A brand that sells science toys online wants a solar-powered walking insect kit for children of eight and up. The child builds it in an afternoon, sets it in the sun and watches it walk on its six legs. Parents buy it as a first lesson in gears and light, so moving works that can be seen are welcome. Nobody should have to buy or change batteries.

The kit travels by parcel. A piece that arrives broken, or a finished bug that will not walk, comes back. The child cannot be expected to set the legs to marks, to grease anything or to solder. The sun is often low, so the child must be able to aim the light catcher and have it stay there. It will also be pushed too far.

| Need | Target or limit |
|---|---|
| Volume | 100,000 kits a year |
| Cost | up to US$4 packed, for a US$15 shop price |
| Size, standing, catcher down, without feelers | up to 80 long, 65 wide, 60 mm high |
| Mass | up to 30 g |
| Supply | light only; 1.5 V, 0.05 W in full sun |
| Walking | at least 1 m a minute on a smooth, level table in full sun |
| Leg setting | walks with the legs fitted at any angle |
| Building | by hand, without tools or liquid glue; no push above 40 N |
| Aiming | stays at three or more angles, spread over at least 45° |
| Misuse | 5 N at the catcher's free edge, fully open, breaks nothing |
| Parcel | packed kit survives a 1 m drop |
| Safety | EN 71-1 and ASTM F963 |

---

**How little power there is**

At 1.5 V and 26 mA, a small coreless motor gives about 0.04 mN m at 4,000 rpm. That decides most of what follows.

The worst step comes when the child fits all legs in line. The body then climbs over the edges of its feet, with a lever of about 8.4 mm. At the 30 g limit that asks 0.294 N × 8.4 mm = 2.5 mN m. At the estimated 29 g it asks 2.4.

**Legs that turn**

Cranked legs lift and swing like an insect's, but each needs at least two pivots, so six legs add twelve places to rub. I use three cross axles with a three-spoke leg at each end. Every turn makes three steps.

The soles are arcs of 13.3 mm radius about the axle, so the body stays level while a foot rolls. One turn covers about 79 mm.

The axles are 16 mm apart, while the feet sweep 26.6 mm. The middle legs therefore stand further out, on a 50 mm axle against 38 mm for the others. Corner feet pass the middle hubs with about 0.5 mm to spare. With all legs in line and at the lowest point of the step, the belly clears the floor by about 3 mm.

**From 4,000 rpm to 18**

A worm is compact, but with a 4° lead and friction of 0.2 it passes only tan 4° / tan 15.3° = 26%. I estimate that a crown stage and three spur stages pass half, even dry.

The crown stage gives 36/6 and each spur stage 37/9, together 417 to 1. The outer gears speed up by 15/8, which leaves 222 motor turns to one of the legs. With an estimated 0.28 of the torque arriving, the axles get 0.04 × 222 × 0.28 = 2.5 mN m, or about 3.6 on the panel's full current. One spur stage fewer would give 0.04 × 54 = 2.2 mN m even without losses, too little at 30 g.

The motor lies in the head on the seam. Set across the body, motor and pinion would take 16.3 of the 18 mm between the walls, which leaves only 1.7 mm for a 1.2 mm rib behind the can and the bend of its 0.5 mm leads. The crown gear turns the drive through the right angle.

**Five gears in view**

The outer train sits on the left flank only, because the axles carry the drive across; gears on both flanks would double the count. The driving gear turns the front leg's pinion and the middle pinion, and an idler passes the drive on to the rear leg. With one wheel between neighbouring pinions, all legs turn the same way.

The corner legs have their pinions moulded on. On the middle leg a long, thin hub lies between pinion and spokes, and a mould could not open straight over it. So the middle pinion is a separate piece, and two dogs drive the leg.

The idler's stem crosses the body and runs in both shells, which keeps it from cocking. A pressed retainer holds it.

Under each wheel the pinions leave a gap of at least 7.5 mm, through which a small fingertip could reach the meshing teeth. The corner feet pass 0.8 mm outside the wheels and leave no room for a cover. Five ribs on the left flank therefore fill the gaps where the teeth run together. They stand as high as the wheels and leave openings of less than 2 mm.

**Cheap bearings, and fits for thumbs**

The cost aim rules out rolling bearings: ten, even at ten cents each, would take a quarter of it. Plain moulded holes in the shells do instead; the 2 mm steel shafts turn in 2.08 mm. The aim also favours repeats: four identical corner legs and two identical compound gears.

The axles are cold formed from steel wire and nickel plated. Their tips step down to 1.9 mm, with knurl crests of 2.0 that pass the bearings. Each hub's bore clears the plain steel, and only five short ribs bite on the knurl. I estimate 25 N to seat a hub. The axle's end meets a shoulder, which sets 0.6 mm of end play without a gauge.

The output gear needs a tighter press, so it comes fitted to its shaft. Shells, feet and eye cups also push together on crush ribs.

**Materials and moulds**

At 100,000 kits a year, moulding suits everything with teeth, bosses or colour. Shells, legs, wing and the slow outer gears are ABS, and the ungreased inner gears, the first of which runs at 4,000 rpm, are acetal. The shells part at the seam, with 1.2 mm walls and drafted ribs and bosses that all draw one way.

**A wing that aims**

The panel lies on a foam pad in a hinged wing. A friction hinge would loosen with wear. Instead, a finger moulded in the right shell clicks into notches at 0, 18, 36 and 54°. I estimate a hold of 4 mN m, against about 1 from the wing's weight. The finger is 10.1 mm long, so its strain stays near 1% as it rides over a crest.

At 130° the wing rests on the head, 4.8 mm from the hinge. A 5 N push at the tail becomes 5 × 42.6 / 4.8 = 44 N there, and about 20 N on each pin. On a 2.6 mm pin with a 1.55 mm lever that bends to 18 MPa. The step at its root, rounded to a 0.3 mm radius, raises the peak to roughly 29, still under the 40 or so at which ABS yields.

**Bought parts and two leads**

Bought in are the 6 × 12 mm motor, the 30 × 19 mm panel, 15 mm googly eyes and coated feeler wire. Motor and panel come soldered together, so the child cannot swap the leads and make the bug walk backwards. The motor passes through the wing's 8.5 × 11.4 mm window during building.

The cut ends of the 0.4 mm feeler wire could prick a hand or an eye, so each is turned back into a closed loop 3.4 mm across. The loops don't pass the 0.7 mm holes of the antenna plate, so the feelers come threaded.

The leads run from the motor over the gears, under the click finger and out at the neck. A loop below the wing gives slack.

**Building and opening**

1. The right shell lies flat and takes feelers, short shaft, crown gear, motor, compound gears and the output shaft with its gear.
2. The wing slides over the click finger.
3. The left shell, with idler and retainer, closes the body.
4. The driving gear goes on, then the legs with their feet and axles, then the eyes.

To reach the inner gears later, the driving gear and the left legs must come off. I accept that, since nothing inside needs regular care.

Legs travel loose. Fitted, the middle hubs would stand over 17 mm out from each flank and take the blows.

**Check against the brief**

- Volume: the processes suit it, but 18 feet a kit make 1.8 million a year; the mould cavities are still to be worked out.
- Cost: not costed; quotes for moulds and bought parts must settle it before release. Plain bearings, repeated pieces and the absence of a switch or battery serve it.
- Size: met, at about 70 × 56 × 50 mm against 80 × 65 × 60. The 70 is with the wing level, its longest position.
- Mass: 29 g estimated; to be weighed.
- Supply: met by the panel's rating of 1.5 V and 35 mA, or 0.0525 W against 0.05.
- Walking: 18 rpm × 79 mm = 1.4 m a minute; to be tested. Hard ABS soles may slip on glass; if they do, the feet need a softer plastic.
- Leg setting: to be tested. At 30 g and rated torque nothing is left over; at 29 g only about 0.1 mN m is, so a sure margin needs the panel's full current. Should it stall even then, longer soles must shorten the 8.4 mm lever.
- Building: no tools or liquid glue, met. The 25 N push is to be tested. Those for the shells, with four pegs at once, and for feet, eye cups and retainer have yet to be estimated against the 40 N.
- Aiming: four angles over 54°, met; the holding force is to be tested.
- Misuse: the pins work out at 18 MPa, or 29 at the root, for a central push; to be tested. A push at a corner, the hinge lugs and the wing round its window need their own sums first.
- Parcel: to be tested. The click finger stands out of the loose right shell, so that shell needs a pulp tray, not drawn yet, with a hollow that keeps the other pieces off the finger.
- Safety: to be tested. Steel shaft ends lie covered or sunk in their hubs, and the feelers end in closed loops. Before release, the gears with the ribs between them must pass a pinch test by hand.

The meshes are a further weak spot. With all play taken up, I estimate contact ratios of only 1.1 inside and 1.14 outside, so worn or badly moulded bores will show first as rough running. Tolerances for the bores must be set before the moulds are cut.

design.py (build123d, millimetres) builds the pieces and their assembly, and ends with product, the parts list, where each made piece names the folder of its shop programs. Its other words: bodies: what moves as one, the first standing still; joins: how the copies of a body hold; joints: a tree, each at 0 in the pose drawn; flexible: thin and springy; rattles: tumbles in a closed room; stops: copies that meet at the end of a range; couples: gears, screws, belts and cables; followers: pushed along until they touch; rolls: how it runs on the floor; cables: drawn only; order: each copy with the way it comes from, and how far; show: about six seconds of the product at work; along: threaded on before the wire is fixed; wobbles: wheels off centre; bends: pressed aside as the other moves; in_place: wound, tied or threaded where it sits; limbs: a latch, tab or flap that bends as part of its piece; yearly: how many are made in a year; spec: the ratings, loads, sizes and flows of such a product; drives: what moves each axis; balances: it walks, flies, swims or balances. Part 1 of 2:

FILE: design.py
"""A walking insect kit. A panel on the wing feeds a motor in the head, which turns three axles through four
gear stages inside the shells and five gears on the left flank. Each axle carries two three-spoke legs."""

from functools import cache
from math import acos, atan2, cos, degrees, hypot, pi, radians, sin, tan

from build123d import *


# Shells, gears and legs are drawn in the side frame: x from the middle axle toward the tail, y up from the line of
# the axles, z from the seam toward the left flank. Angles run from +x toward +y.
LEFT, RIGHT = 1, -1
ON_BASE = (Align.CENTER, Align.CENTER, Align.MIN)


def polar(centre, radius, angle):
    return centre[0] + radius * cos(radians(angle)), centre[1] + radius * sin(radians(angle))


# Axes
AXLE_PITCH, GEAR_RISE = 16, 5.4
FRONT, MIDDLE, REAR = (-AXLE_PITCH, 0), (0, 0), (AXLE_PITCH, 0)
OUTPUT, IDLER = (-AXLE_PITCH / 2, GEAR_RISE), (AXLE_PITCH / 2, GEAR_RISE)
INNER_CENTRES, INNER_ANGLE, MOTOR_ANGLE = 9.2, 133, 145
UPPER = polar(OUTPUT, INNER_CENTRES, INNER_ANGLE)  # the short shaft, which the motor's axis meets
HINGE, EYE = (-10.1, 24.6), (-26.4, 27.4)

# Moulding and fits
DRAFT, RIB_DRAFT, STEEP_DRAFT, HUB_BORE_DRAFT = 0.75, 0.6, 1.5, 0.5
LEAD_IN, EDGE = 0.2, 0.3
PLAY = 0.15  # end play of a gear, and room beside a rib
CRUSH, MOTOR_CRUSH = 0.2, 0.1  # interference between the crush ribs of a socket: of a moulded peg, and of the motor's shaft
CRUSH_RIBS, RIB_ROOM = 5, 0.1  # their number, and the play between them
JOURNAL = 2.8  # the straight part of a deep hole; the rest is drafted

# Steel shafts
# A knurled tip is stepped down, so that its crests (2.0) pass the bearings. A hub that the builder fits clears the plain
# steel, and only its five ribs bite, on the knurl: a thumb seats it with about 25 N. Knurls are drawn plain
SHAFT_D, SHAFT_CHAMFER = 2, 0.3
TIP_D, TIP_LENGTH, KNURL_LENGTH, TIP_CRUSH = 1.9, 2.4, 2, 0.1
SHORT_SHAFT, OUTPUT_SHAFT, MEDIUM_AXLE, LONG_AXLE = 17, 19.5, 38, 50
SHORT_SHAFT_END, OUTPUT_SHAFT_END = -7.9, -5.4  # their right ends
COLLAR_D, COLLAR_LENGTH = 3, 0.6  # on the output shaft; the output gear is pressed up to it
BEARING_BORE, GEAR_BORE = SHAFT_D + 0.08, SHAFT_D + 0.06
PRESS_BORE = SHAFT_D - 0.02  # of the output gear, which the maker presses on a knurl of 2.1 over the crests
SEAT_BORE = SHAFT_D + 0.05  # the short shaft lies in two blind seats, which shut it in

# Skin of the shells
HALF_WIDTH, WALL = 10.2, 1.2
FLANK_STEP, FLANK_LEDGE = 0.3, 0.2  # the flat flank stands a little proud of the head
HEAD_SWEEP = 69  # degrees of an ellipse between seam and flank
HEAD_ROWS = [  # a point of the seam, and where its section meets the flank: from the back over the nose to the tail
    ((2, 21), (2, 19.2)),
    ((-5, 24), (-5, 19)),
    ((-12.2, 28), (-12.5, 20.2)),
    ((-19.6, 31.8), (-19, 21.5)),
    ((-26, 33.2), (-23.8, 24)),
    ((-31.1, 32.1), (-26.4, 23.8)),
    ((-34.4, 29.4), (-27.8, 22.3)),
    ((-36.8, 24.6), (-28.6, 19.7)),
    ((-37.5, 19.2), (-28.9, 16.4)),
    ((-36.6, 12.4), (-28.4, 10.8)),
    ((-34.4, 6.9), (-27.4, 6.3)),
    ((-28.2, -1.2), (-24.1, -0.7)),
    ((-19.9, -5.6), (-18.8, -4.6)),
    ((-13.8, -6.8), (-13.6, -5.7)),
    ((-8, -6.9), (-8, -5.6)),
    ((4, -6.1), (4, -4.8)),
    ((16, -5.2), (16, -4)),
    ((27, -4.4), (27, -3.2)),
]
SEAM, FLANK = zip(*HEAD_ROWS)
FLANK_FIRST = 6  # the row at which the flank's edge comes out from under the eye
CREASE = [(25, 18), (-5, 18.9), (-27, 22.8)]  # the flank's upper edge, from behind the neck to the eye
BELLY_END, TAIL_FOOT, TAIL_TOP, NECK_FOOT = (10, -6.3), (19.4, -5.1), (24.3, 13.3), (-6.1, 18.8)
TAIL_FOOT_R, TAIL_TOP_R, FLANK_BLEND = 4, 3.3, 0.5  # the flank is blended into tail, back and neck
CHEEK = [(-8.6, 25.2), (-12.8, 26.3)]  # carries the hinge lug
SHELF = [(-6.7, 20.3), (-13, 21.5)]  # floor of the notch between the cheeks
FAR = 45  # beyond the shell
NOTCH_HALF, LUG_D, LUG_TAPER, LUG_END, LUG_BORE, LUG_EDGE = 5.2, 4.7, 3.5, 10.3, 2.1, 0.6
SEAT_FLOOR, SEAT_PLAY, EYE_PEG_D, EYE_PEG_LENGTH, EYE_PEG_CORE = 5, 0.2, 3.1, 3, 1.2
SLOT_AT, SLOT_TILT, SLOT_WIDTH, SLOT_HALF = (-29.3, 32.7), 17, 1.2, 2.2  # for the antenna

# Inside the shells
RIB, THIN_RIB, RIB_ROOT = 1.2, 1.15, HALF_WIDTH - WALL / 2
PROUD = 2  # the right shell's bosses and gear pocket reach into the left shell
BOSS_D, IDLER_BOSS_D, OUTPUT_BOSS_D, OUTPUT_CORING_D, OUTPUT_CORING_DEPTH = 4.7, 5.8, 6.4, 4.4, 3.5
POCKET_R, POCKET_WALL, POCKET_FROM, POCKET_TO = 7.85, 1.3, -168, 62
PEG_BOSS_D, PEG_D, PEG_LENGTH, PEG_DEPTH = 3.7, 1.4, 2.8, 3
PEGS = [((-27.3, 3.7), 222), ((9, -2), 274), ((19.9, 10.6), 32)]  # chin, belly and tail: place, and the way to the wall
HEAD_PEG = ((-18.5, 27.8), 63)
DECK_TAB = [(7, 14.5), (7.4, 17)]
CRADLE_TOP, CRADLE_SADDLES, CRADLE_PINCH = 0.9, (12.3, 18.5), 0.1  # the saddles pinch the motor's can
CHANNEL_LOW, CHANNEL_HIGH = [(-17, 20.8), (-20.6, 20.8)], [(-13.7, 23.6), (-19.3, 23.6), (-24.5, 27.1)]
LEAD_D, LEAD_NOTCH_FLOOR, LEAD_NOTCH_HALF = 0.5, 19, 1.2
HATCH = [(-14.6, 19), (-8.6, 19), (-7.8, 22.7), (-14.6, 22.7)]  # opens the shelf for the wing's click spring, and for the leads below it

# Motor, measured along its axis from the short shaft
MOTOR_D, MOTOR_LENGTH, MOTOR_FACE, MOTOR_CAP = 6, 12, 9.4, 0.6
MOTOR_NOSE_D, MOTOR_NOSE, MOTOR_SHAFT_D, MOTOR_SHAFT, MOTOR_BORE = 2, 0.5, 0.8, 3.4, 0.84

# Inner train
# Its spur stages have 0.05 of backlash, 0.1 under the tips and a contact ratio of 1.4, which is 1.1 with all play taken up.
PRESSURE_ANGLE = 20
MOTOR_PINION = (0.4, 6, 0.3, 3.4, 1.65)  # module, teeth, profile shift, tip and root diameter
INNER_PINION = (0.4, 9, 0.6, 4.8, 2.95)
INNER_WHEEL = (0.4, 37, -0.78, 15.25, 13.4)
MOTOR_PINION_LENGTH, MOTOR_PINION_FLOOR, MOTOR_HUB = 3.6, 0.9, 0.8
INNER_FACE, COMPOUND_LENGTH, BLUE_HUB_D, BLUE_LENGTH = 1.2, 4.6, 4.4, 2.4
THRUST_NOSE = 0.4  # the plain end of a pinion, on which its neighbour runs
GATE_R, DIMPLE_D, DIMPLE_DEPTH = 4.6, 1.5, 0.3  # a gate lies sunk in the web, clear of all running faces
CROWN_TEETH, CROWN_D, CROWN_DISC, CROWN_TOOTH_HEIGHT, CROWN_LENGTH = 36, 15.2, 1.2, 0.9, 5.6
CROWN_TOOTH = [(6.85, 0.58, 0.16), (7.55, 1.06, 0.18)]  # radius, width at the root and at the tip
CROWN_BOSS, CROWN_PLAY = -3.2, 0.07  # at each of the three faces on the short shaft; the crown's teeth run free with all of it taken up
CROWN_BACK, FIRST_COMPOUND = CROWN_BOSS + CROWN_PLAY, 0.1  # levels of the gears' right faces
SECOND_COMPOUND = CROWN_BACK + CROWN_LENGTH + CROWN_PLAY
BLUE_GEAR = FIRST_COMPOUND + COMPOUND_LENGTH + PLAY
COLLAR = BLUE_GEAR + BLUE_LENGTH

# Outer train, on the bug's own left flank; its right flank is bare
# Its meshes have 0.12 of backlash, 0.25 under the tips and a contact ratio of 1.27, which is 1.14 with all play taken up.
OUTER_PINION = (0.8, 8, 0.3, 8.5, 4.6)
OUTER_WHEEL = (0.8, 15, 0.15, 14.2, 10.3)
HUB_START, OUTER_GEAR, OUTER_FACE = HALF_WIDTH + 2 * PLAY, 12.8, 2.4
DISH_D, DISH_DEPTH, DISH_DRAFT, BUTTON_D, BUTTON_EDGE = 8.3, 1.2, 10, 4.3, 0.6
STEM_D, STEM_END, STEM_PLAY, IDLER_COLLAR_D = 3.2, 1.3, 0.1, 4.2  # the idler's stem runs in the left shell
TAIL_PIN_D, TAIL_PIN_ROOT_D, TAIL_PIN_END, TAIL_PIN_BOSS = 2, 2.3, -8.3, -5.3  # and the pin on its end in the right shell
RETAINER_D, RETAINER_LENGTH, RETAINER_FLOOR = 5.8, 4.4, 1.3
IDLER_BOSS = STEM_END - RETAINER_FLOOR + RETAINER_LENGTH + PLAY
DOG_SPAN, DOG_WIDTH, DOG_LENGTH, DOG_PLAY, DOG_ROOM = 4.1, 1.6, 1.6, 0.05, 0.5
# Ribs on the left flank keep fingers out of the gaps where the teeth run together; they clear the tips by about 0.5
GUARD_RIBS = [((-16.2, 5.3), (-16.2, 8.3)), ((0, 7), (0, 10)), ((16.2, 5.3), (16.2, 8.3)), ((-11.5, -2.8), (-4.5, -2.8)), ((4.5, -2.8), (11.5, -2.8))]

# Legs and feet
HUB_D, HUB_NOSE, HUB_EDGE, CORNER_HUB_END, MIDDLE_HUB_END = 4.4, 2, 0.9, 21, 27.8
HUB_STOP, HUB_STOP_D = 1, 1.2  # the axle's end meets a shoulder, which sets its end play
SPOKES, SPOKE_WIDTH, SPOKE_DEPTH, SPOKE_SHOULDER, SPOKE_TIP, SPOKE_KEY = 3, 2, 3, 8.9, 11.4, 1.2
SPOKE_BACK, HUB_TIP = SPOKE_DEPTH - SPOKE_WIDTH / 2, SPOKE_WIDTH / 2 + HUB_NOSE  # from the plane of the spokes' pins
CORNER_LEVEL, MIDDLE_LEVEL = CORNER_HUB_END - HUB_TIP, MIDDLE_HUB_END - HUB_TIP
CORNER_STOP, MIDDLE_STOP = MEDIUM_AXLE / 2 - CORNER_LEVEL, LONG_AXLE / 2 - MIDDLE_LEVEL
LEG_PINION_FACE, LEG_PINION_ANGLE = 2.8, 27
SOLE_R, FOOT_WIDTH, FOOT_PARTING, FOOT_EDGE, FOOT_CORNER = 13.3, 4, 10.6, 0.5, 0.6
HEEL, INSTEP, TOE, TOE_DROP = 2.1, 2.1, 7.1, 0.8  # from the spoke

# Eyes; the cup takes a stock 15 mm googly eye
CUP_D, CUP_BACK_D, CUP_HEIGHT, CUP_RIM_D, CUP_MOUTH_D = 18, 8, 8.2, 17.5, 15.5
CUP_BOWL_R = (CUP_D - CUP_BACK_D) / 2
CUP_BOSS_D, CUP_SEAT = 5.2, 7.5
EYE_D, EYE_BACK, EYE_DOME, EYE_FILM, PUPIL_D, PUPIL_THICK = 15, 0.6, 2.6, 0.2, 10, 0.3

# Wing: x from the hinge toward the tail, y across, z up from the hinge
WING_TOP, WING_FRONT, WING_REAR, WING_TAIL, WING_WALL = 1, 2.6, 40, 42.6, 1.1
WING_HALF_FRONT, WING_HALF_REAR, SKIRT_FLARE = 12.3, 11.3, 0.5
SKIRT_FRONT, SKIRT_TAIL, TAIL_LIP = (6, -4.5), -2.1, 1
WING_UNDERSIDE = [(WING_FRONT, 0), SKIRT_FRONT, (WING_TAIL, SKIRT_TAIL)]
RECESS_FRONT, RECESS_LENGTH, RECESS_WIDTH, RECESS_FLOOR, RECESS_CORNER = 5, 33, 20.6, -1.3, 0.5
WING_CEILING, WINDOW_LENGTH, WINDOW_WIDTH = -0.5, 8.5, 11.4
BAR_LENGTH, BAR_D, TONGUE_END, TONGUE_TOP = 10.1, 4.2, 3.7, 1.2
PIN_D, PIN_END, PIN_PLAY, TONGUE_WALL = 2.6, 8, 0.1, 2.2
WING_OPEN = 130  # the wing's front rim then lies on a land of the head, 4.8 from the hinge
TONGUE_HEEL, HAUNCH_FOOT, HAUNCH_END, WINDOW_CORNER = (4.7, -2.9), (5.6, -3.9), 15, 3  # they carry the hinge's load into the tray
# A click spring, moulded in the right shell, lies under the hinge bar. Its ridge rests in one of the notches at the bar's
# left end, and holds the wing with 4 mN m against the 1 of its weight; it bends by 1% only between two notches.
NOTCHES, NOTCH_STEP, NOTCH_ROOT_R, NOTCH_CREST_R, NOTCH_WIDTH = 4, 18, 2.4, 2.65, 1.3
LAND_R, LAND_END = 2.5, 110  # beyond the notches it rubs on a plain land, until the wing is past upright
CLICK_WIDTH, CLICK_THICK, CLICK_TOP, CLICK_PRELOAD = 3.2, 1.1, 2.75, 0.04  # its top lies so far under the hinge
PAD_LENGTH, PAD_WIDTH, PAD_THICK, PAD_CORNER = 21, 14, 1, 0.5
PANEL_LENGTH, PANEL_WIDTH, PANEL_BOARD, PANEL_DOME, PANEL_RIM, PANEL_FRONT = 30, 19, 1.2, 1.2, 1.9, 6.2
FINGERS, FINGER_PITCH, FINGER_WIDTH, FINGER_HEIGHT, BUS_WIDTH, CELL_GAP = 8, 1.95, 0.15, 0.05, 0.9, 0.5
SOLDER_AT, SOLDER_D, SOLDER_HEIGHT = (3.3, 3.8), 2, 0.4

# Antenna and its plate: y across the head, z up through the slot from the plate's underside
PLATE_LENGTH, PLATE_WIDTH, PLATE_THICK, PLATE_DEPTH, PLATE_PLAY = 6.1, 4.1, 1.2, 1.8, 0.1
PLATE_HOLE_D, PLATE_HOLE_PITCH, PLATE_LUG = 0.7, 3.2, 2.2
ANTENNA_D, FEELER_ROOT = 0.4, 2.4
LOOP_R, LOOP_DEPTH, LOOP_ROOM = 0.5, 0.45, 0.7  # the loop lies between the plate and its seat
END_LOOP_R, END_LOOP_TURN = 1.5, 315  # each cut end is turned back until it all but meets the wire
LEFT_FEELER = [(2, -2.5, 5.5), (8, -7.5, 14.5), (14, -12.5, 18.5), (28, -20.5, 20.5), (39, -27, 19), (44.5, -33, 13),
               (46, -40.5, -1.5), (44.5, -41.5, -9), (36.5, -38, -23), (28, -33, -31.5)]  # curled by hand
RIGHT_FEELER = [(0.5, 2, 4), (13, 8, 16), (25, 18.5, 17.5), (43, 34, 7.5), (42.5, 43, -11), (38, 50, -20.5), (31, 54, -31), (26, 54, -37)]

FRONT_LEFT = 72
FRONT_RIGHT, MIDDLE_LEFT, WING_DROOP = 38, 107, 13.5
MIDDLE_RIGHT, REAR_RIGHT = 47, 100  # half a step from their left legs
REAR_LEFT_TEETH = 1  # the left rear leg is set by whole teeth of its pinion


def inward(points, distance):
    """An anticlockwise row of points, moved inward."""
    ways = [(Vector(b) - Vector(a)).normalized() for a, b in zip(points, points[1:])]
    ways = [(before + after).normalized() for before, after in zip(ways[:1] + ways, ways + ways[-1:])]
    return [(x - way.Y * distance, y + way.X * distance) for (x, y), way in zip(points, ways)]


def fair(points, first=0):
    """A spline through one point for each of HEAD_ROWS, spaced as along the seam so that all sections run alike."""
    steps = [hypot(b[0] - a[0], b[1] - a[1]) for a, b in zip(SEAM, SEAM[1:])]
    return Edge.make_spline([Vector(p) for p in points[first:]], parameters=[sum(steps[:k]) for k in range(first, len(points))])


@cache
def gear_outline(module, teeth, shift, tip_d, root_d):
    """Teeth that are involute up to their tips, with rounded roots; the first one lies on +x."""
    alpha = radians(PRESSURE_ANGLE)
    base = module * teeth / 2 * cos(alpha)

    def flank(radius, centre, side):
        roll = acos(min(base / radius, 1))
        half = (pi / 2 + 2 * shift * tan(alpha)) / teeth + tan(alpha) - alpha - tan(roll) + roll
        return polar((0, 0), radius, centre + side * degrees(half))

    foot, top, pitch = root_d / 2 + module / 5, tip_d / 2, 360 / teeth
    low = max(base, foot)
    radii = [low + (top - low) * (k / 4) ** 1.5 for k in range(5)]
    with BuildSketch() as outline:
        with BuildLine():
            for centre in (k * pitch for k in range(teeth)):
                for side in (-1, 1):
                    if low > foot:
                        Line(flank(foot, centre, side), flank(low, centre, side))
                    for arc in (radii[:3], radii[2:]):
                        ThreePointArc([flank(radius, centre, side) for radius in arc])
                ThreePointArc(flank(top, centre, -1), polar((0, 0), top, centre), flank(top, centre, 1))
                ThreePointArc(flank(foot, centre, 1), polar((0, 0), root_d / 2, centre + pitch / 2), flank(foot, centre + pitch, -1))
        make_face()
    return outline.sketch


def meshed(centre, turn, gear, mate_centre, mate):
    """The turn of a mate whose teeth fall between those of a gear."""
    way = degrees(atan2(mate_centre[1] - centre[1], mate_centre[0] - centre[0]))
    return (way + 180 - (180 - gear[1] * (way - turn)) / mate[1]) % (360 / mate[1])


CROWN_TURN = MOTOR_ANGLE + 180 / CROWN_TEETH
FIRST_TURN = meshed(UPPER, CROWN_TURN, INNER_PINION, OUTPUT, INNER_WHEEL)
SECOND_TURN = meshed(OUTPUT, FIRST_TURN, INNER_PINION, UPPER, INNER_WHEEL)
BLUE_TURN = meshed(UPPER, SECOND_TURN, INNER_PINION, OUTPUT, INNER_WHEEL)
DRIVING_TURN = meshed(FRONT, FRONT_LEFT + LEG_PINION_ANGLE, OUTER_PINION, OUTPUT, OUTER_WHEEL)
MIDDLE_PINION_TURN = meshed(OUTPUT, DRIVING_TURN, OUTER_WHEEL, MIDDLE, OUTER_PINION)
IDLER_TURN = meshed(MIDDLE, MIDDLE_PINION_TURN, OUTER_PINION, IDLER, OUTER_WHEEL)
REAR_LEFT = meshed(IDLER, IDLER_TURN, OUTER_WHEEL, REAR, OUTER_PINION) - LEG_PINION_ANGLE + REAR_LEFT_TEETH * 360 / OUTER_PINION[1]


def bore(diameter, start, end, at=(0, 0), straight=None, lead=LEAD_IN):
    """A hole along z with a lead-in at start. If straight is given, it is drafted up to that length before its end."""
    way, radius = 1 if end > start else -1, diameter / 2
    drafted = abs(end - start) - straight if straight else 0
    mouth = radius + drafted * tan(radians(DRAFT))
    knee = [(radius, start + way * drafted)] if drafted else []
    with BuildPart() as hole:
        with BuildSketch(Plane.XZ):
            Polygon((0, start), (mouth + lead, start), (mouth, start + way * lead), *knee, (radius, end), (0, end), align=None)
        revolve(axis=Axis.Z)
    return Pos(at) * hole.part


@cache
def socket_section(peg_d, crush=CRUSH):
    """Sharp ribs that a round peg crushes to fit, with room between them; one lies toward -y."""
    with BuildSketch() as section:
        RegularPolygon((peg_d + RIB_ROOM) / 2, 2 * CRUSH_RIBS, major_radius=False)
        with PolarLocations((peg_d + crush) / 2, CRUSH_RIBS, -90):
            RegularPolygon(crush, 4, mode=Mode.SUBTRACT)
    return section.sketch


def socket(peg_d, start, end, at=(0, 0), crush=CRUSH):
    """A hole with crush ribs along z, and a lead-in at start."""
    with BuildPart() as hole:
        with BuildSketch(Plane.XY.offset(start)):
            with Locations(at):
                add(socket_section(peg_d, crush))
        extrude(amount=end - start)
        add(bore(peg_d - crush - RIB_ROOM, start, end, at, lead=LEAD_IN + crush / 2))
    return hole.part


# ---------------------------------------------------------------- shells
# Both are drawn as the left one lies, and the right one is mirrored at the end.

SLOT_PLACE = Pos(SLOT_AT) * Rot(0, 0, SLOT_TILT)
CLICK_PLACE = Pos(HINGE) * Rot(0, 0, -WING_DROOP)
MOTOR_PLACE = Pos(UPPER) * Rot(0, 0, MOTOR_ANGLE) * Pos(MOTOR_FACE) * Rot(0, 90, 0)  # its front face; z toward its rear


def on_motor(along, across=0):
    """A point beside the motor's axis."""
    return polar(polar(UPPER, along, MOTOR_ANGLE), across, MOTOR_ANGLE - 90)


@cache
def head(inset):
    """Head and belly, lofted from the seam to the flank, inset below the skin."""
    top = HALF_WIDTH - (inset or FLANK_STEP)
    seam, flank = inward(SEAM, inset), inward(FLANK, inset + FLANK_LEDGE)
    sweep, sections = radians(HEAD_SWEEP), 8
    with BuildPart() as part:
        for turn in (sweep * k / sections for k in range(sections + 1)):
            rise, share = sin(turn) / sin(sweep), (1 - cos(turn)) / (1 - cos(sweep))
            row = [(a[0] + (b[0] - a[0]) * share, a[1] + (b[1] - a[1]) * share) for a, b in zip(seam, flank)]
            row = inward(row, top * (rise - share) * tan(radians(DRAFT)))
            with BuildSketch(Plane.XY.offset(top * rise)):
                with BuildLine():
                    add(fair(row))
                    Polyline(row[-1], (FAR, FAR / 2), row[0])
                make_face()
        loft()
    return part.part


def trunk(neck, inset):
    """What the tail, the back and the neck leave of the head's loft."""
    with BuildPart() as part:
        with BuildSketch() as side:
            Polygon((-FAR, -FAR), (BELLY_END[0], -FAR), BELLY_END, TAIL_FOOT, TAIL_TOP, NECK_FOOT, *neck, (neck[-1][0], FAR), (-FAR, FAR), align=None)
            fillet(side.vertices().sort_by_distance(TAIL_FOOT)[0], TAIL_FOOT_R)
            fillet(side.vertices().sort_by_distance(TAIL_TOP)[0], TAIL_TOP_R)
            if inset:
                offset(amount=-inset, kind=Kind.INTERSECTION)
        extrude(amount=HALF_WIDTH, taper=DRAFT)
        if not inset:
            fillet(part.faces().sort_by(Axis.Z)[-1].edges(), FLANK_BLEND)
    return part.part


def eye_seat(inset):
    """The hollow of the head in which an eye cup lies."""
    flat, bowl = CUP_BACK_D / 2 + SEAT_PLAY, CUP_BOWL_R + inset
    with BuildPart() as part:
        with BuildSketch(Plane.XZ) as section:
            with Locations((0, SEAT_FLOOR - inset)):
                Rectangle(flat + bowl, 2 * bowl, align=Align.MIN)
            fillet(section.vertices().group_by(Axis.X)[-1].sort_by(Axis.Y)[0], bowl)
        revolve(axis=Axis.Z)
    return Pos(EYE) * part.part


@cache
def hollow(inset):
    """The room inside a half shell, inset below the skin."""
    with BuildPart() as part:
        add(head(inset))
        add(trunk(SHELF, inset), mode=Mode.INTERSECT)
        add(eye_seat(inset), mode=Mode.SUBTRACT)
    return part.part


@cache
def half_shell():
    """The skin with its flank, hinge lug, eye seat and eye peg, hollowed."""
    with BuildPart() as part:
        add(head(0))
        with BuildSketch(Plane.XY.offset(HALF_WIDTH)):
            with BuildLine():
                add(fair(FLANK, FLANK_FIRST))
                Polyline(FLANK[-1], *CREASE, FLANK[FLANK_FIRST])
            make_face()
        extrude(amount=-WALL - FLANK_STEP)
        add(trunk(CHEEK, 0), mode=Mode.INTERSECT)
        add(eye_seat(0), mode=Mode.SUBTRACT)
        with BuildSketch(Plane.XY.offset(NOTCH_HALF - PLAY)):
            with Locations(HINGE):
                Circle(LUG_D / 2)
        extrude(amount=LUG_END - NOTCH_HALF + PLAY, taper=LUG_TAPER)
        fillet(part.faces().sort_by(Axis.Z)[-1].edges(), LUG_EDGE)
        with Locations((*EYE, SEAT_FLOOR)):
            Cylinder(EYE_PEG_D / 2, EYE_PEG_LENGTH, align=ON_BASE)
        chamfer(part.faces(Select.LAST).sort_by(Axis.Z)[-1].edges(), EDGE)
        add(bore(EYE_PEG_CORE, SEAT_FLOOR + EYE_PEG_LENGTH, SEAT_FLOOR, EYE, lead=LEAD_IN / 2), mode=Mode.SUBTRACT)
        add(hollow(WALL), mode=Mode.SUBTRACT)
    return part.part


@cache
def openings():
    """Cut from the seam: the notch for the wing's hinge bar with its stop, the hatch, the way out for the leads, and the antenna's slot."""
    rear, front = SHELF
    behind, lean = (2 * rear[0] - front[0], 2 * rear[1] - front[1]), WING_OPEN - WING_DROOP
    rim = polar(HINGE, WING_TOP, lean + 90)  # on the top of the open wing
    land, beyond = polar(rim, (front[0] - rim[0]) / cos(radians(lean)), lean), polar(rim, 2 * LUG_D, lean)
    with BuildPart() as part:
        with BuildSketch():
            Polygon(front, behind, (behind[0], beyond[1]), beyond, land, align=None)
        extrude(amount=NOTCH_HALF, taper=DRAFT)
        with BuildSketch():
            Polygon(*HATCH, align=None)
        extrude(amount=NOTCH_HALF, taper=DRAFT)
        with Locations((HINGE[0], LEAD_NOTCH_FLOOR, 0)):
            Box(LUG_D, LUG_D / 2, LEAD_NOTCH_HALF, align=Align.MIN)
        with BuildSketch(Plane(SLOT_PLACE * Rot(90, 0, 0))):
            SlotOverall(2 * SLOT_HALF, SLOT_WIDTH, rotation=90)
            split(bisect_by=Plane.XZ, keep=Keep.BOTTOM)
        extrude(amount=PLATE_DEPTH + PLATE_THICK + LOOP_ROOM, both=True)
    return part.part


def rib(start, end, top, width=RIB):
    """A drafted rib with round ends, from the flank to the level top."""
    with BuildPart() as part:
        with BuildSketch(Plane.XY.offset(RIB_ROOT)):
            SlotCenterPoint((Vector(start) + Vector(end)) / 2, end, width)
        extrude(amount=top - RIB_ROOT, taper=RIB_DRAFT)
    return part.part


def boss(at, diameter, top):
    """A drafted boss from the flank to the level top."""
    with BuildPart() as part:
        with Locations((*at, top)):
            Cone(diameter / 2 - (RIB_ROOT - top) * tan(radians(DRAFT)), diameter / 2, RIB_ROOT - top, align=ON_BASE)
    return part.part


def peg_boss(at, way, top, width=PEG_BOSS_D):
    """A boss for a peg or its socket, joined to the wall beside it."""
    return rib(at, polar(at, PEG_BOSS_D + WALL, way), top, width)


def peg_coring(at):
    """Cores out the boss below a socket, down to the wall."""
    with BuildPart() as part:
        with Locations((*at, 0)):
            Cone(PEG_D / 2 - PLAY, PEG_D / 2 - PLAY - HALF_WIDTH * tan(radians(DRAFT)), HALF_WIDTH, align=ON_BASE)
        add(hollow(WALL), mode=Mode.INTERSECT)
    return part.part


def peg(at, start):
    """A peg that points from the level start into the other shell."""
    with BuildPart() as part:
        with Locations((*at, start - PEG_LENGTH)):
            Cylinder(PEG_D / 2, PEG_LENGTH, align=ON_BASE)
        chamfer(part.faces().sort_by(Axis.Z)[0].edges(), LEAD_IN)
    return part.part


def lug_hole():
    """The open end of a hinge lug, and the bearing of the wing's pin behind it."""
    return bore(LUG_BORE, LUG_END, PIN_END, HINGE, lead=LEAD_IN / 2) + bore(PIN_D + PIN_PLAY, NOTCH_HALF, PIN_END + 2 * PLAY, HINGE)


def click_spring():
    """A ridged finger from the cheek across the notch. It is drafted, and its ridge falls away at the tip as a lead-in."""
    ridge, tip = NOTCH_ROOT_R - CLICK_PRELOAD, 2 * PLAY - NOTCH_HALF
    root_draft = (NOTCH_HALF - tip) * tan(radians(RIB_DRAFT))
    with BuildPart() as finger:
        for level, grown, sunk in ((NOTCH_HALF, root_draft, 0), (tip + EDGE, 0, 0), (tip, -LEAD_IN / 4, LEAD_IN / 2)):
            half, top, bottom, nose = CLICK_WIDTH / 2 + grown, CLICK_TOP - grown, CLICK_TOP + CLICK_THICK + grown, ridge - grown + sunk
            side = [(half, -bottom), (half, -top), (top - nose, -top)]
            with BuildSketch(Plane(CLICK_PLACE).offset(level)):
                Polygon(*side, (0, -nose), *((-x, y) for x, y in reversed(side)), align=None)
        loft(ruled=True)
    return finger.part


def pocket():
    """The room in which the wheels on the output shaft turn."""
    with BuildPart() as part:
        with Locations((*OUTPUT, -PROUD)):
            Cone(POCKET_R + (PROUD + HALF_WIDTH) * tan(radians(DRAFT)), POCKET_R, PROUD + HALF_WIDTH, align=ON_BASE)
    return part.part


def output_coring():
    """Cores out the foot of the right shell's output boss from outside."""
    with BuildPart() as part:
        with BuildSketch(Plane.XY.offset(HALF_WIDTH)):
            with Locations(OUTPUT):
                Circle(OUTPUT_CORING_D / 2)
        extrude(amount=-OUTPUT_CORING_DEPTH, taper=STEEP_DRAFT)
    return part.part


@cache
def head_ribs():
    """The motor's cradle, the channel for its leads and the seat of the antenna plate: alike in both shells."""
    side, front, rear = (MOTOR_D + RIB) / 2 + PLAY, MOTOR_FACE - RIB / 2, MOTOR_FACE + MOTOR_LENGTH + RIB / 2
    with BuildPart() as part:
        for across in (-side, side):
            add(rib(on_motor(front, across), on_motor(rear + MOTOR_D, across), CRADLE_TOP))
        for along in (front, *CRADLE_SADDLES, rear):
            add(rib(on_motor(along, -side), on_motor(along, side), CRADLE_TOP, THIN_RIB))
        add([rib(*CHANNEL_LOW, 0), rib(*CHANNEL_HIGH[:2], 0)])
        add(rib(*CHANNEL_HIGH[1:], 0, THIN_RIB))
        with BuildSketch(Plane(SLOT_PLACE).offset(CRADLE_TOP)):
            Rectangle(PLATE_WIDTH + 2 * RIB, PLATE_DEPTH + PLATE_THICK + LOOP_ROOM + RIB, align=(Align.CENTER, Align.MAX))
        extrude(amount=SEAT_FLOOR - CRADLE_TOP)
        with Locations(SLOT_PLACE * Pos(0, -PLATE_DEPTH - PLATE_THICK / 2)):
            Box(*(size + 2 * PLATE_PLAY for size in (PLATE_WIDTH, PLATE_THICK, PLATE_LENGTH)), mode=Mode.SUBTRACT)
        with Locations(MOTOR_PLACE * Pos(Z=PLAY)):
            Cylinder((MOTOR_D - CRADLE_PINCH) / 2, MOTOR_LENGTH - 2 * PLAY, align=ON_BASE, mode=Mode.SUBTRACT)
            Cylinder(MOTOR_PINION[3] / 2 + 2 * PLAY, 4 * RIB, mode=Mode.SUBTRACT)
    return part.part


def make_left_shell():
    upper_boss, output_boss = SECOND_COMPOUND + COMPOUND_LENGTH + CROWN_PLAY, COLLAR + COLLAR_LENGTH + PLAY
    with BuildPart() as ribs:
        add(head_ribs())
        add([peg_boss(at, way, PROUD, PEG_D + 2 * LEAD_IN) for at, way in PEGS])
        add(peg_boss(*HEAD_PEG, 0))
        add(hollow(WALL / 2), mode=Mode.INTERSECT)
    with BuildPart() as bosses:
        add([boss(at, BOSS_D, PROUD + PLAY) for at in (FRONT, MIDDLE, REAR)])
        add(pocket(), mode=Mode.SUBTRACT)
        add([boss(UPPER, BOSS_D, upper_boss), boss(OUTPUT, BOSS_D, output_boss), boss(IDLER, IDLER_BOSS_D, IDLER_BOSS)])
    with BuildPart() as shell:
        add(half_shell())
        add(ribs.part)
        add(bosses.part)
        add([peg(at, PROUD) for at, _ in PEGS])
        add([rib(start, end, OUTER_GEAR + OUTER_FACE) for start, end in GUARD_RIBS])
        add(openings(), mode=Mode.SUBTRACT)
        add([
            *(bore(BEARING_BORE, PROUD + PLAY, HALF_WIDTH, at, JOURNAL, LEAD_IN / 2) for at in (FRONT, MIDDLE, REAR)),
            bore(BEARING_BORE, output_boss, HALF_WIDTH, OUTPUT),
            bore(STEM_D + STEM_PLAY, IDLER_BOSS, HALF_WIDTH, IDLER, JOURNAL, LEAD_IN / 2),
            bore(SEAT_BORE, upper_boss, SHORT_SHAFT_END + SHORT_SHAFT + PLAY, UPPER),
            socket(PEG_D, 0, PEG_DEPTH, HEAD_PEG[0]),
            lug_hole(),
        ], mode=Mode.SUBTRACT)
    return shell.part


def make_right_shell():
    upper_boss, output_boss, pocket_wall = -CROWN_BOSS, PLAY - FIRST_COMPOUND, POCKET_R + POCKET_WALL * 0.7
    with BuildPart() as ribs:
        add(head_ribs())
        add([peg_boss(at, way, 0) for at, way in (*PEGS, HEAD_PEG)])
        add(rib(polar(OUTPUT, pocket_wall, POCKET_TO - 5), (NECK_FOOT[0] + RIB, NECK_FOOT[1]), 0))
        add(rib(polar(OUTPUT, pocket_wall, -90), polar(OUTPUT, 2 * POCKET_R, -90), 0))
        add(rib(*DECK_TAB, 0))
        add(hollow(WALL / 2), mode=Mode.INTERSECT)
    with BuildPart() as bosses:
        add(boss(OUTPUT, 2 * (POCKET_R + POCKET_WALL), -PROUD))
        with BuildSketch(Plane.XY.offset(HALF_WIDTH)):  # the pocket is open toward the crown gear
            Polygon(OUTPUT, *(polar(OUTPUT, 3 * POCKET_R, way) for way in (POCKET_TO, INNER_ANGLE, POCKET_FROM)), align=None)
        extrude(amount=-2 * HALF_WIDTH, taper=-DRAFT, mode=Mode.SUBTRACT)
        add([boss(at, BOSS_D, -PROUD) for at in (FRONT, MIDDLE, REAR)])
        add(pocket(), mode=Mode.SUBTRACT)
        add(boss(OUTPUT, OUTPUT_BOSS_D, output_boss))
        with Locations((*UPPER, 0)):  # the output boss is cut back round the crown gear
            Cylinder(POCKET_R, upper_boss + 2 * PLAY, align=ON_BASE, mode=Mode.SUBTRACT)
        add([boss(UPPER, BOSS_D, upper_boss), boss(IDLER, BOSS_D, -TAIL_PIN_BOSS)])
        with Locations([(*at, -PROUD) for at, _ in PEGS]):
            Cylinder(PEG_BOSS_D / 2 - PLAY, PROUD, align=ON_BASE)
    with BuildPart() as shell:
        add(half_shell())
        add(ribs.part)
        add(bosses.part)
        add(peg(HEAD_PEG[0], 0))
        add(openings(), mode=Mode.SUBTRACT)
        add(click_spring())
        add([
            output_coring(),
            *(bore(BEARING_BORE, -PROUD, HALF_WIDTH, at, JOURNAL, LEAD_IN / 4) for at in (FRONT, MIDDLE, REAR)),
            bore(BEARING_BORE, output_boss, 2 * PLAY - OUTPUT_SHAFT_END, OUTPUT, JOURNAL, LEAD_IN / 2),
            bore(SEAT_BORE, upper_boss, PLAY - SHORT_SHAFT_END, UPPER),
            *(socket(PEG_D, -PROUD, PEG_DEPTH - PROUD, at) + peg_coring(at) for at, _ in PEGS),
            bore(TAIL_PIN_D + STEM_PLAY, -TAIL_PIN_BOSS, HALF_WIDTH - WALL, IDLER, lead=2 * LEAD_IN),
            lug_hole(),
        ], mode=Mode.SUBTRACT)
        mirror(about=Plane.XY, mode=Mode.REPLACE)
    return shell.part


# ---------------------------------------------------------------- eyes and antenna

def make_eye_cup():
    """z = 0 is the back, which lies on the floor of the head's seat. A boss and a cross of ribs carry the eye."""
    flat, boss_top = CUP_BACK_D / 2, CUP_BOSS_D / 2 - (CUP_SEAT - WALL) * tan(radians(DRAFT))
    inside = CUP_MOUTH_D / 2 - (CUP_HEIGHT - CUP_BOWL_R) * tan(radians(DRAFT))
    with BuildPart() as web:
        with BuildSketch(Plane.XZ) as bowl:
            with Locations((0, WALL / 2)):
                Rectangle(CUP_D - WALL, CUP_SEAT - WALL / 2, align=(Align.CENTER, Align.MIN))
            fillet(bowl.vertices().group_by(Axis.Y)[0], CUP_BOWL_R)
        extrude(amount=RIB, both=True)
        with BuildSketch():
            Rectangle(2 * CUP_D, THIN_RIB)
        extrude(amount=CUP_SEAT, taper=RIB_DRAFT, mode=Mode.INTERSECT)
    with BuildPart() as cup:
        with BuildSketch(Plane.XZ):
            with BuildLine():
                CenterArc((flat, CUP_BOWL_R), CUP_BOWL_R, -90, 90)
                TangentArc((CUP_D / 2, CUP_BOWL_R), (CUP_RIM_D / 2, CUP_HEIGHT), tangent=(-tan(radians(STEEP_DRAFT)), 1))
                Polyline((CUP_RIM_D / 2, CUP_HEIGHT), (CUP_MOUTH_D / 2, CUP_HEIGHT), (inside, CUP_BOWL_R))
                CenterArc((inside - CUP_BOWL_R + WALL, CUP_BOWL_R), CUP_BOWL_R - WALL, -90, 90)
                Polyline((inside - CUP_BOWL_R + WALL, WALL), (CUP_BOSS_D / 2, WALL), (boss_top, CUP_SEAT), (0, CUP_SEAT), (0, 0), (flat, 0))
            make_face()
        revolve(axis=Axis.Z)
        fillet(cup.faces().sort_by(Axis.Z)[-1].edges(), EDGE)
        with PolarLocations(0, 2, 45, 180):
            add(web.part)
        add(socket(EYE_PEG_D, 0, EYE_PEG_LENGTH + PLAY), mode=Mode.SUBTRACT)
        Cylinder(EYE_PEG_D / 2 - LEAD_IN, CUP_HEIGHT, align=ON_BASE, mode=Mode.SUBTRACT)
    return cup.part


def make_eye_back():
    with BuildPart() as back:
        Cylinder(EYE_D / 2, EYE_BACK, align=ON_BASE)
    return back.part


def make_eye_dome():
    with BuildPart() as dome:
        with BuildSketch(Plane.XZ):
            Ellipse(EYE_D / 2, EYE_DOME)
            Ellipse(EYE_D / 2 - EYE_FILM, EYE_DOME - EYE_FILM, mode=Mode.SUBTRACT)
            Rectangle(EYE_D, EYE_D, align=Align.MIN, mode=Mode.INTERSECT)
        revolve(axis=Axis.Z)
    return dome.part


def make_pupil():
    with BuildPart() as pupil:
        Cylinder(PUPIL_D / 2, PUPIL_THICK, align=ON_BASE)
    return pupil.part


def make_antenna_plate():
    """The lug on top closes the head's slot between the two feelers."""
    with BuildPart() as plate:
        with BuildSketch():
            Circle(PLATE_LENGTH / 2)
            Rectangle(PLATE_WIDTH, 2 * PLATE_LENGTH, mode=Mode.INTERSECT)
            with GridLocations(0, PLATE_HOLE_PITCH, 1, 2):
                Circle(PLATE_HOLE_D / 2, mode=Mode.SUBTRACT)
        extrude(amount=PLATE_THICK)
        with BuildSketch(Plane.XY.offset(PLATE_THICK)):
            Rectangle(SLOT_WIDTH - PLATE_PLAY, PLATE_LUG)
        extrude(amount=PLATE_DEPTH, taper=DRAFT)
    return plate.part


def make_antenna():
    """One length of coated wire, doubled through the plate into two feelers that end in loops."""
    left, right = ((0, side * PLATE_HOLE_PITCH / 2) for side in (-1, 1))
    with BuildPart() as antenna:
        with BuildLine() as path:
            FilletPolyline((*left, FEELER_ROOT), (*left, -LOOP_DEPTH), (*right, -LOOP_DEPTH), (*right, FEELER_ROOT), radius=LOOP_R)
            for root, feeler in ((left, LEFT_FEELER), (right, RIGHT_FEELER)):
                points = [Vector(*root, FEELER_ROOT), *map(Vector, feeler)]
                way = (points[-1] - points[-2]).normalized()
                across = Vector(0, 1, 0).cross(way).normalized()
                add(Edge.make_spline(points, tangents=[Vector(0, 0, 1), way], scale=False))
                turns = [radians(END_LOOP_TURN * k / 2) for k in range(3)]
                ThreePointArc(*(points[-1] + way * (END_LOOP_R * sin(turn)) + across * (END_LOOP_R * (1 - cos(turn))) for turn in turns))
        wire = path.wire()
        with BuildSketch(Plane(wire @ 0, z_dir=wire % 0)):
            Circle(ANTENNA_D / 2)
        sweep(path=wire)
    return antenna.part


# ---------------------------------------------------------------- wing and panel

def wing_form(profile, inset=0):
    """The body between the flared skirts, cut to a side profile."""
    lean = (WING_HALF_REAR - WING_HALF_FRONT) / (WING_REAR - WING_FRONT)
    with BuildPart() as part:
        for level in (2 * WING_TOP, 2 * SKIRT_FRONT[1]):
            half = WING_HALF_FRONT + (WING_TOP - level) * SKIRT_FLARE - inset
            edge = [(x, half + lean * (x - WING_FRONT)) for x in (0, FAR)]
            with BuildSketch(Plane.XY.offset(level)):
                Polygon(*((x, -y) for x, y in edge), *reversed(edge), align=None)
        loft()
        with BuildSketch(Plane.XZ):
            Polygon(*profile, align=None)
        extrude(amount=FAR, both=True, mode=Mode.INTERSECT)
    return part.part

def make_wing():
    bottom, low = RECESS_FLOOR - WING_WALL, SKIRT_FRONT[1] - WING_WALL
    front, rear = RECESS_FRONT + PLAY, WING_TAIL - WING_WALL
    with BuildPart() as wing:
        add(wing_form([*WING_UNDERSIDE, (WING_TAIL, SKIRT_TAIL + TAIL_LIP), (WING_REAR, WING_TOP), (WING_FRONT, WING_TOP)]))
        fillet(wing.edges().filter_by(lambda edge: abs(edge.center().Y) > BAR_LENGTH and edge.center().Z > SKIRT_TAIL and edge.center().X > RECESS_FRONT), EDGE)
        # hollow between the skirts, with the tray hanging in it
        room = [(0, low), (rear, low), (rear, SKIRT_TAIL + TAIL_LIP / 2), (WING_REAR, WING_CEILING), (front, WING_CEILING), (front, bottom), (0, bottom)]
        add(wing_form(room, WING_WALL * hypot(1, SKIRT_FLARE)), mode=Mode.SUBTRACT)
        with BuildSketch(Plane.XY.offset(WING_CEILING)) as tray:
            with Locations((RECESS_FRONT, 0)):
                Rectangle(RECESS_LENGTH + WING_WALL, RECESS_WIDTH + 2 * WING_WALL, align=(Align.MIN, Align.CENTER))
            fillet(tray.vertices().group_by(Axis.X)[-1], WING_WALL)
        extrude(amount=bottom - WING_CEILING, taper=STEEP_DRAFT)
        with BuildSketch(Plane.XZ):
            Polygon((TONGUE_END, WING_CEILING), HAUNCH_FOOT, (HAUNCH_END, bottom), (HAUNCH_END, WING_CEILING), align=None)
        extrude(amount=RECESS_WIDTH / 2 + WING_WALL - PLAY, both=True)
        # hinge bar and tongue, open below
        with BuildSketch(Plane.XZ):
            Circle(BAR_D / 2)
            Polygon((0, -BAR_D / 2), TONGUE_HEEL, (RECESS_FRONT, RECESS_FLOOR), (TONGUE_END, 0), (TONGUE_END, TONGUE_TOP), (0, TONGUE_TOP), align=None)
        extrude(amount=BAR_LENGTH / 2, both=True)
        with BuildSketch(Plane.XZ):
            Circle(BAR_D / 2 - WING_WALL)
            Rectangle(BAR_D, 2 * BAR_D, align=(Align.CENTER, Align.MAX))
        extrude(amount=BAR_LENGTH / 2 - TONGUE_WALL, both=True, mode=Mode.SUBTRACT)
        with BuildSketch(Plane.XZ.offset(BAR_LENGTH / 2)):  # notches and land for the click spring, free of undercuts
            teeth = [polar((0, 0), NOTCH_CREST_R if k % 2 else NOTCH_ROOT_R, -90 - k * NOTCH_STEP / 2) for k in range(-2, 2 * NOTCHES)]
            land = [polar((0, 0), LAND_R, -90 - turn) for turn in (NOTCHES * NOTCH_STEP, 90, LAND_END)]
            with BuildLine():
                Polyline(land[-1], polar((0, 0), BAR_D / 2 - PLAY, -90 - WING_OPEN), (0, 0), *teeth, land[0])
                ThreePointArc(land)
            make_face()
        extrude(amount=-NOTCH_WIDTH)
        with BuildSketch() as pin:  # a pin with a round root at each end of the bar
            Polygon((0, BAR_LENGTH / 2 - PLAY), (BAR_D / 2 - PLAY, BAR_LENGTH / 2 - PLAY), (BAR_D / 2 - PLAY, BAR_LENGTH / 2), (PIN_D / 2, BAR_LENGTH / 2), (PIN_D / 2, PIN_END), (0, PIN_END), align=None)
            fillet(pin.vertices().sort_by_distance((PIN_D / 2, BAR_LENGTH / 2))[0], EDGE)
            chamfer(pin.vertices().sort_by_distance((PIN_D / 2, PIN_END))[0], EDGE)
            mirror(about=Plane.XZ)
        revolve(axis=Axis.Y)
        # recess for the panel, the window under its solder pads, and a groove for the leads
        with BuildSketch(Plane.XY.offset(WING_TOP)):
            with Locations((RECESS_FRONT + RECESS_LENGTH / 2, 0)):
                RectangleRounded(RECESS_LENGTH, RECESS_WIDTH, RECESS_CORNER)
        extrude(amount=RECESS_FLOOR - WING_TOP, taper=STEEP_DRAFT, mode=Mode.SUBTRACT)
        with BuildSketch(Plane.XY.offset(RECESS_FLOOR)) as window:
            with Locations((PANEL_FRONT, 0)):
                Rectangle(WINDOW_LENGTH, WINDOW_WIDTH, align=(Align.MIN, Align.CENTER))
            fillet(window.vertices().group_by(Axis.X)[0], WINDOW_CORNER)
        extrude(amount=low - RECESS_FLOOR, mode=Mode.SUBTRACT)
        with Locations((0, 0, -BAR_D / 2)):
            Box(WINDOW_LENGTH, 2 * LEAD_NOTCH_HALF, BAR_D, align=(Align.MIN, Align.CENTER, Align.MAX), mode=Mode.SUBTRACT)
    return wing.part


def make_pad():
    with BuildPart() as pad:
        with BuildSketch():
            RectangleRounded(PAD_LENGTH, PAD_WIDTH, PAD_CORNER)
        extrude(amount=PAD_THICK)
    return pad.part


def make_panel_board():
    """The panel's glass-fibre back, with two solder pads under it; x = 0 is its front edge."""
    with BuildPart() as board:
        Box(PANEL_LENGTH, PANEL_WIDTH, PANEL_BOARD, align=(Align.MIN, Align.CENTER, Align.MIN))
        with Locations([(SOLDER_AT[0], side * SOLDER_AT[1], -SOLDER_HEIGHT) for side in (LEFT, RIGHT)]):
            Cone(SOLDER_D / 3, SOLDER_D / 2, SOLDER_HEIGHT, align=ON_BASE)
    return board.part


def make_panel_cells():
    """The cells in their dome of resin, with collector fingers and a bus bar on each half."""
    with BuildPart() as cells:
        for turn in map(radians, (0, 30, 60, 90)):
            inset = PANEL_RIM * (1 - cos(turn)) + FINGER_WIDTH
            with BuildSketch(Plane.XY.offset(PANEL_DOME * sin(turn))):
                with Locations((PANEL_LENGTH / 2, 0)):
                    RectangleRounded(PANEL_LENGTH - 2 * inset, PANEL_WIDTH - 2 * inset, RECESS_CORNER)
        loft()
        with BuildSketch(Plane.XY.offset(PANEL_DOME)):
            with Locations((PANEL_LENGTH / 2, 0)):
                with GridLocations(0, FINGER_PITCH, 1, FINGERS):
                    Rectangle(PANEL_LENGTH - 2 * PANEL_RIM - BUS_WIDTH, FINGER_WIDTH)
            with Locations((PANEL_RIM + EDGE, 0)):
                Rectangle(BUS_WIDTH, PANEL_WIDTH - 2 * PANEL_RIM - BUS_WIDTH, align=(Align.MIN, Align.CENTER))
            Rectangle(PANEL_LENGTH, CELL_GAP, mode=Mode.SUBTRACT)
        extrude(amount=FINGER_HEIGHT)
    return cells.part


# ---------------------------------------------------------------- motor and inner train

def make_motor():
    """Can, end cap and front bush of a coreless motor; z = 0 is its front face, and the shaft points to -z."""
    with BuildPart() as motor:
        Cylinder(MOTOR_D / 2, MOTOR_LENGTH - MOTOR_CAP, align=ON_BASE)
        fillet(motor.faces().sort_by(Axis.Z)[0].edges(), EDGE)
        Cylinder(MOTOR_D / 2 - PLAY, MOTOR_LENGTH, align=ON_BASE)
        with Locations((0, 0, -MOTOR_NOSE)):
            Cylinder(MOTOR_NOSE_D / 2, MOTOR_NOSE, align=ON_BASE)
            Cylinder(MOTOR_BORE / 2, MOTOR_LENGTH - MOTOR_CAP, align=ON_BASE, mode=Mode.SUBTRACT)
    return motor.part


def make_motor_shaft():
    with BuildPart() as shaft:
        with Locations((0, 0, -MOTOR_SHAFT)):
            Cylinder(MOTOR_SHAFT_D / 2, MOTOR_SHAFT + MOTOR_LENGTH - 2 * MOTOR_CAP, align=ON_BASE)
        chamfer(shaft.faces().sort_by(Axis.Z)[0].edges(), LEAD_IN / 2)
    return shaft.part


def make_motor_pinion():
    """The motor's shaft stops on the floor of its blind bore."""
    with BuildPart() as pinion:
        extrude(gear_outline(*MOTOR_PINION), amount=MOTOR_PINION_LENGTH - MOTOR_HUB)
        with Locations((0, 0, MOTOR_PINION_LENGTH - MOTOR_HUB)):
            Cylinder(MOTOR_PINION[3] / 2, MOTOR_HUB, align=ON_BASE)
        add(socket(MOTOR_SHAFT_D, MOTOR_PINION_LENGTH, MOTOR_PINION_FLOOR, crush=MOTOR_CRUSH), mode=Mode.SUBTRACT)
    return pinion.part


def gate_dimple():
    """A hollow in the face z = 0, which keeps the gate's pip below that face."""
    with BuildPart() as dimple:
        Cone(DIMPLE_D / 2, DIMPLE_D / 2 - DIMPLE_DEPTH, DIMPLE_DEPTH, align=ON_BASE)
    return dimple.part


def with_pinion(wheel, length):
    """A loose gear: a wheel whose back lies on z = 0, and a pinion that ends in a plain nose."""
    with BuildPart() as gear:
        add(wheel)
        extrude(gear_outline(*INNER_PINION), amount=length - THRUST_NOSE)
        Cylinder((INNER_PINION[4] - LEAD_IN / 4) / 2, length, align=ON_BASE)
        add([bore(GEAR_BORE, 0, length, lead=LEAD_IN / 2), Pos(GATE_R) * gate_dimple()], mode=Mode.SUBTRACT)
    return gear.part


def make_crown_gear():
    """Face teeth for the motor's pinion, round a pinion of its own."""
    top = CROWN_DISC + CROWN_TOOTH_HEIGHT
    with BuildPart() as tooth:
        for radius, root, tip in CROWN_TOOTH:
            with BuildSketch(Plane.YZ.offset(radius)):
                Polygon((-root / 2, CROWN_DISC), (root / 2, CROWN_DISC), (tip / 2, top), (-tip / 2, top), align=None)
        loft()
    with BuildPart() as wheel:
        Cylinder(CROWN_D / 2, CROWN_DISC, align=ON_BASE)
        with PolarLocations(0, CROWN_TEETH):
            add(tooth.part)
    return with_pinion(wheel.part, CROWN_LENGTH)


def make_compound_gear():
    with BuildPart() as wheel:
        extrude(gear_outline(*INNER_WHEEL), amount=INNER_FACE)
    return with_pinion(wheel.part, COMPOUND_LENGTH)


def make_output_gear():
    """The maker presses it on from the shaft's plain end, hub first, up to the collar."""
    with BuildPart() as gear:
        extrude(gear_outline(*INNER_WHEEL), amount=INNER_FACE)
        with BuildSketch():
            Circle(BLUE_HUB_D / 2)
        extrude(amount=BLUE_LENGTH, taper=DRAFT)
        add([bore(PRESS_BORE, BLUE_LENGTH, 0), Pos(GATE_R) * gate_dimple()], mode=Mode.SUBTRACT)
    return gear.part


def shaft_end(level, way, knurled):
    """The outline of a shaft from its axis at an end, on along way: a chamfer, and the step down for a knurl."""
    radius = (TIP_D if knurled else SHAFT_D) / 2
    step = [(radius, TIP_LENGTH), (SHAFT_D / 2, TIP_LENGTH + LEAD_IN)] if knurled else []
    return [(r, level + way * z) for r, z in [(0, 0), (radius - SHAFT_CHAMFER, 0), (radius, SHAFT_CHAMFER), *step]]


def shaft_outline(length, knurled=()):
    """knurled: the sides that have a knurled tip; z = 0 is the right end."""
    return [*shaft_end(0, 1, RIGHT in knurled), *reversed(shaft_end(length, -1, LEFT in knurled))]


def output_shaft_outline():
    start, end = COLLAR - OUTPUT_SHAFT_END, COLLAR + COLLAR_LENGTH - OUTPUT_SHAFT_END
    collar = [(SHAFT_D / 2, start), (COLLAR_D / 2, start), (COLLAR_D / 2, end), (SHAFT_D / 2, end)]
    return [*shaft_end(0, 1, False), *collar, *reversed(shaft_end(OUTPUT_SHAFT, -1, True))]


def steel_shaft(outline):
    with BuildPart() as shaft:
        with BuildSketch(Plane.XZ):
            Polygon(*outline, align=None)
        revolve(axis=Axis.Z)
    return shaft.part


def make_short_shaft():
    return steel_shaft(shaft_outline(SHORT_SHAFT))


def make_output_shaft():
    return steel_shaft(output_shaft_outline())


def make_medium_axle():
    return steel_shaft(shaft_outline(MEDIUM_AXLE, (LEFT, RIGHT)))


def make_long_axle():
    return steel_shaft(shaft_outline(LONG_AXLE, (LEFT, RIGHT)))


def tip_socket(start, stop):
    """A hub's bore from start to the end of its shaft at stop: it is drafted clear of the plain steel, and its ribs bite on the knurled tip."""
    mouth, seat = SHAFT_D / 2 + (stop - start) * tan(radians(HUB_BORE_DRAFT)), stop - TIP_LENGTH
    with BuildPart() as hole:
        with BuildSketch(Plane.XZ):
            Polygon((0, start), (mouth + LEAD_IN, start), (mouth, start + LEAD_IN), (SHAFT_D / 2, stop), (0, stop), align=None)
        revolve(axis=Axis.Z)
        with BuildSketch(Plane.XY.offset(seat)):
            with PolarLocations((TIP_D - TIP_CRUSH) / 2 + CRUSH, CRUSH_RIBS, -90):
                RegularPolygon(CRUSH, 4)
        extrude(amount=TIP_LENGTH, mode=Mode.SUBTRACT)
        with Locations((0, 0, seat)):  # the ribs' lead-in
            Cone(SHAFT_D / 2, SHAFT_D / 2 - LEAD_IN, 2 * LEAD_IN, align=ON_BASE)
    return hole.part


# ---------------------------------------------------------------- outer train; z = 0 is the inner face of the teeth

def outer_wheel(collar_d):
    """A dished wheel with a button in its middle and a collar toward the shell."""
    with BuildPart() as wheel:
        extrude(gear_outline(*OUTER_WHEEL), amount=OUTER_FACE)
        with BuildSketch(Plane.XY.offset(OUTER_FACE)):
            Circle(DISH_D / 2)
        extrude(amount=-DISH_DEPTH, taper=DISH_DRAFT, mode=Mode.SUBTRACT)
        Cylinder(BUTTON_D / 2, OUTER_FACE, align=ON_BASE)
        fillet(wheel.faces().sort_by_distance((0, 0, 2 * OUTER_FACE))[0].edges(), BUTTON_EDGE)
        with Locations(Pos(Z=OUTER_FACE) * Rot(180, 0, 0)):  # the gate is sunk in the button, away from the teeth
            add(gate_dimple(), mode=Mode.SUBTRACT)
        with BuildSketch():
            Circle(collar_d / 2)
        extrude(amount=HUB_START - OUTER_GEAR, taper=DRAFT)
    return wheel.part


def make_driving_gear():
    with BuildPart() as gear:
        add(outer_wheel(HUB_D))
        add(tip_socket(HUB_START - OUTER_GEAR, OUTPUT_SHAFT_END + OUTPUT_SHAFT - OUTER_GEAR), mode=Mode.SUBTRACT)
    return gear.part


def make_idler():
    """Its stem crosses the body, and runs in both shells."""
    shoulder, end = STEM_END - OUTER_GEAR, TAIL_PIN_END - OUTER_GEAR
    with BuildPart() as gear:
        add(outer_wheel(IDLER_COLLAR_D))
        with BuildSketch(Plane.XZ) as stem:
            Polygon((0, 0), (STEM_D / 2, 0), (STEM_D / 2, shoulder), (TAIL_PIN_ROOT_D / 2, shoulder),
                    (TAIL_PIN_D / 2, TAIL_PIN_BOSS + EDGE - OUTER_GEAR), (TAIL_PIN_D / 2, end), (0, end), align=None)
            chamfer([stem.vertices().sort_by_distance(at)[0] for at in ((STEM_D / 2, shoulder), (TAIL_PIN_D / 2, end))], LEAD_IN)
        revolve(axis=Axis.Z)
    return gear.part


def make_retainer():
    """A cap that is pressed on the idler's stem up to its shoulder; z = 0 is its floor, through which the tail pin passes."""
    with BuildPart() as cap:
        with BuildSketch(Plane.XY.offset(RETAINER_LENGTH)):
            Circle(RETAINER_D / 2)
        extrude(amount=-RETAINER_LENGTH, taper=DRAFT)
        fillet(cap.faces().sort_by(Axis.Z)[0].edges(), BUTTON_EDGE)
        add(socket(STEM_D, RETAINER_LENGTH, RETAINER_FLOOR), mode=Mode.SUBTRACT)
        Cylinder((TAIL_PIN_ROOT_D + RIB_ROOM) / 2, RETAINER_LENGTH, align=ON_BASE, mode=Mode.SUBTRACT)
    return cap.part


def make_middle_pinion():
    """It slides on the long axle, and the two dogs on its outer face drive the left middle leg."""
    with BuildPart() as pinion:
        with BuildSketch(Plane.XY.offset(OUTER_FACE)):
            Circle(DOG_SPAN / 2)
            Rectangle(2 * DOG_SPAN, DOG_WIDTH, mode=Mode.INTERSECT)
        extrude(amount=DOG_LENGTH)
        chamfer(pinion.faces().sort_by(Axis.Z)[-1].edges().filter_by(GeomType.LINE), LEAD_IN)
        extrude(gear_outline(*OUTER_PINION), amount=OUTER_FACE)
        with BuildSketch():
            Circle(HUB_D / 2)
        extrude(amount=HUB_START - OUTER_GEAR, taper=DRAFT)
        add(bore(GEAR_BORE, HUB_START - OUTER_GEAR, OUTER_FACE + DOG_LENGTH, straight=JOURNAL + DOG_LENGTH), mode=Mode.SUBTRACT)
    return pinion.part


# ---------------------------------------------------------------- legs and feet

def keyhole(diameter, key_width, depth):
    """A round pin with a key toward -y."""
    with BuildSketch() as section:
        Circle(diameter / 2)
        Rectangle(key_width, depth, align=(Align.CENTER, Align.MAX))
    return section.sketch


def leg(hub_length):
    """Hub and spokes; z = 0 passes through the spokes' pins, and +z points away from the body."""
    inner = HUB_TIP - hub_length
    with BuildPart() as spoke:
        extrude(Plane.YZ * keyhole(SPOKE_WIDTH, SPOKE_WIDTH, SPOKE_BACK), amount=SPOKE_SHOULDER)
        extrude(Plane.YZ * keyhole(SPOKE_WIDTH, SPOKE_KEY, SPOKE_BACK), amount=SPOKE_TIP)
        chamfer(spoke.faces().sort_by(Axis.X)[-1].edges(), LEAD_IN)
    with BuildPart() as part:
        with BuildSketch(Plane.XY.offset(-SPOKE_BACK)) as waist:
            Circle(HUB_D / 2)
        extrude(amount=SPOKE_BACK + HUB_TIP, taper=STEEP_DRAFT)
        fillet(part.faces().sort_by(Axis.Z)[-1].edges(), HUB_EDGE)
        extrude(waist.sketch, amount=inner + SPOKE_BACK, taper=DRAFT)
        with PolarLocations(0, SPOKES):
            add(spoke.part)
    return part.part
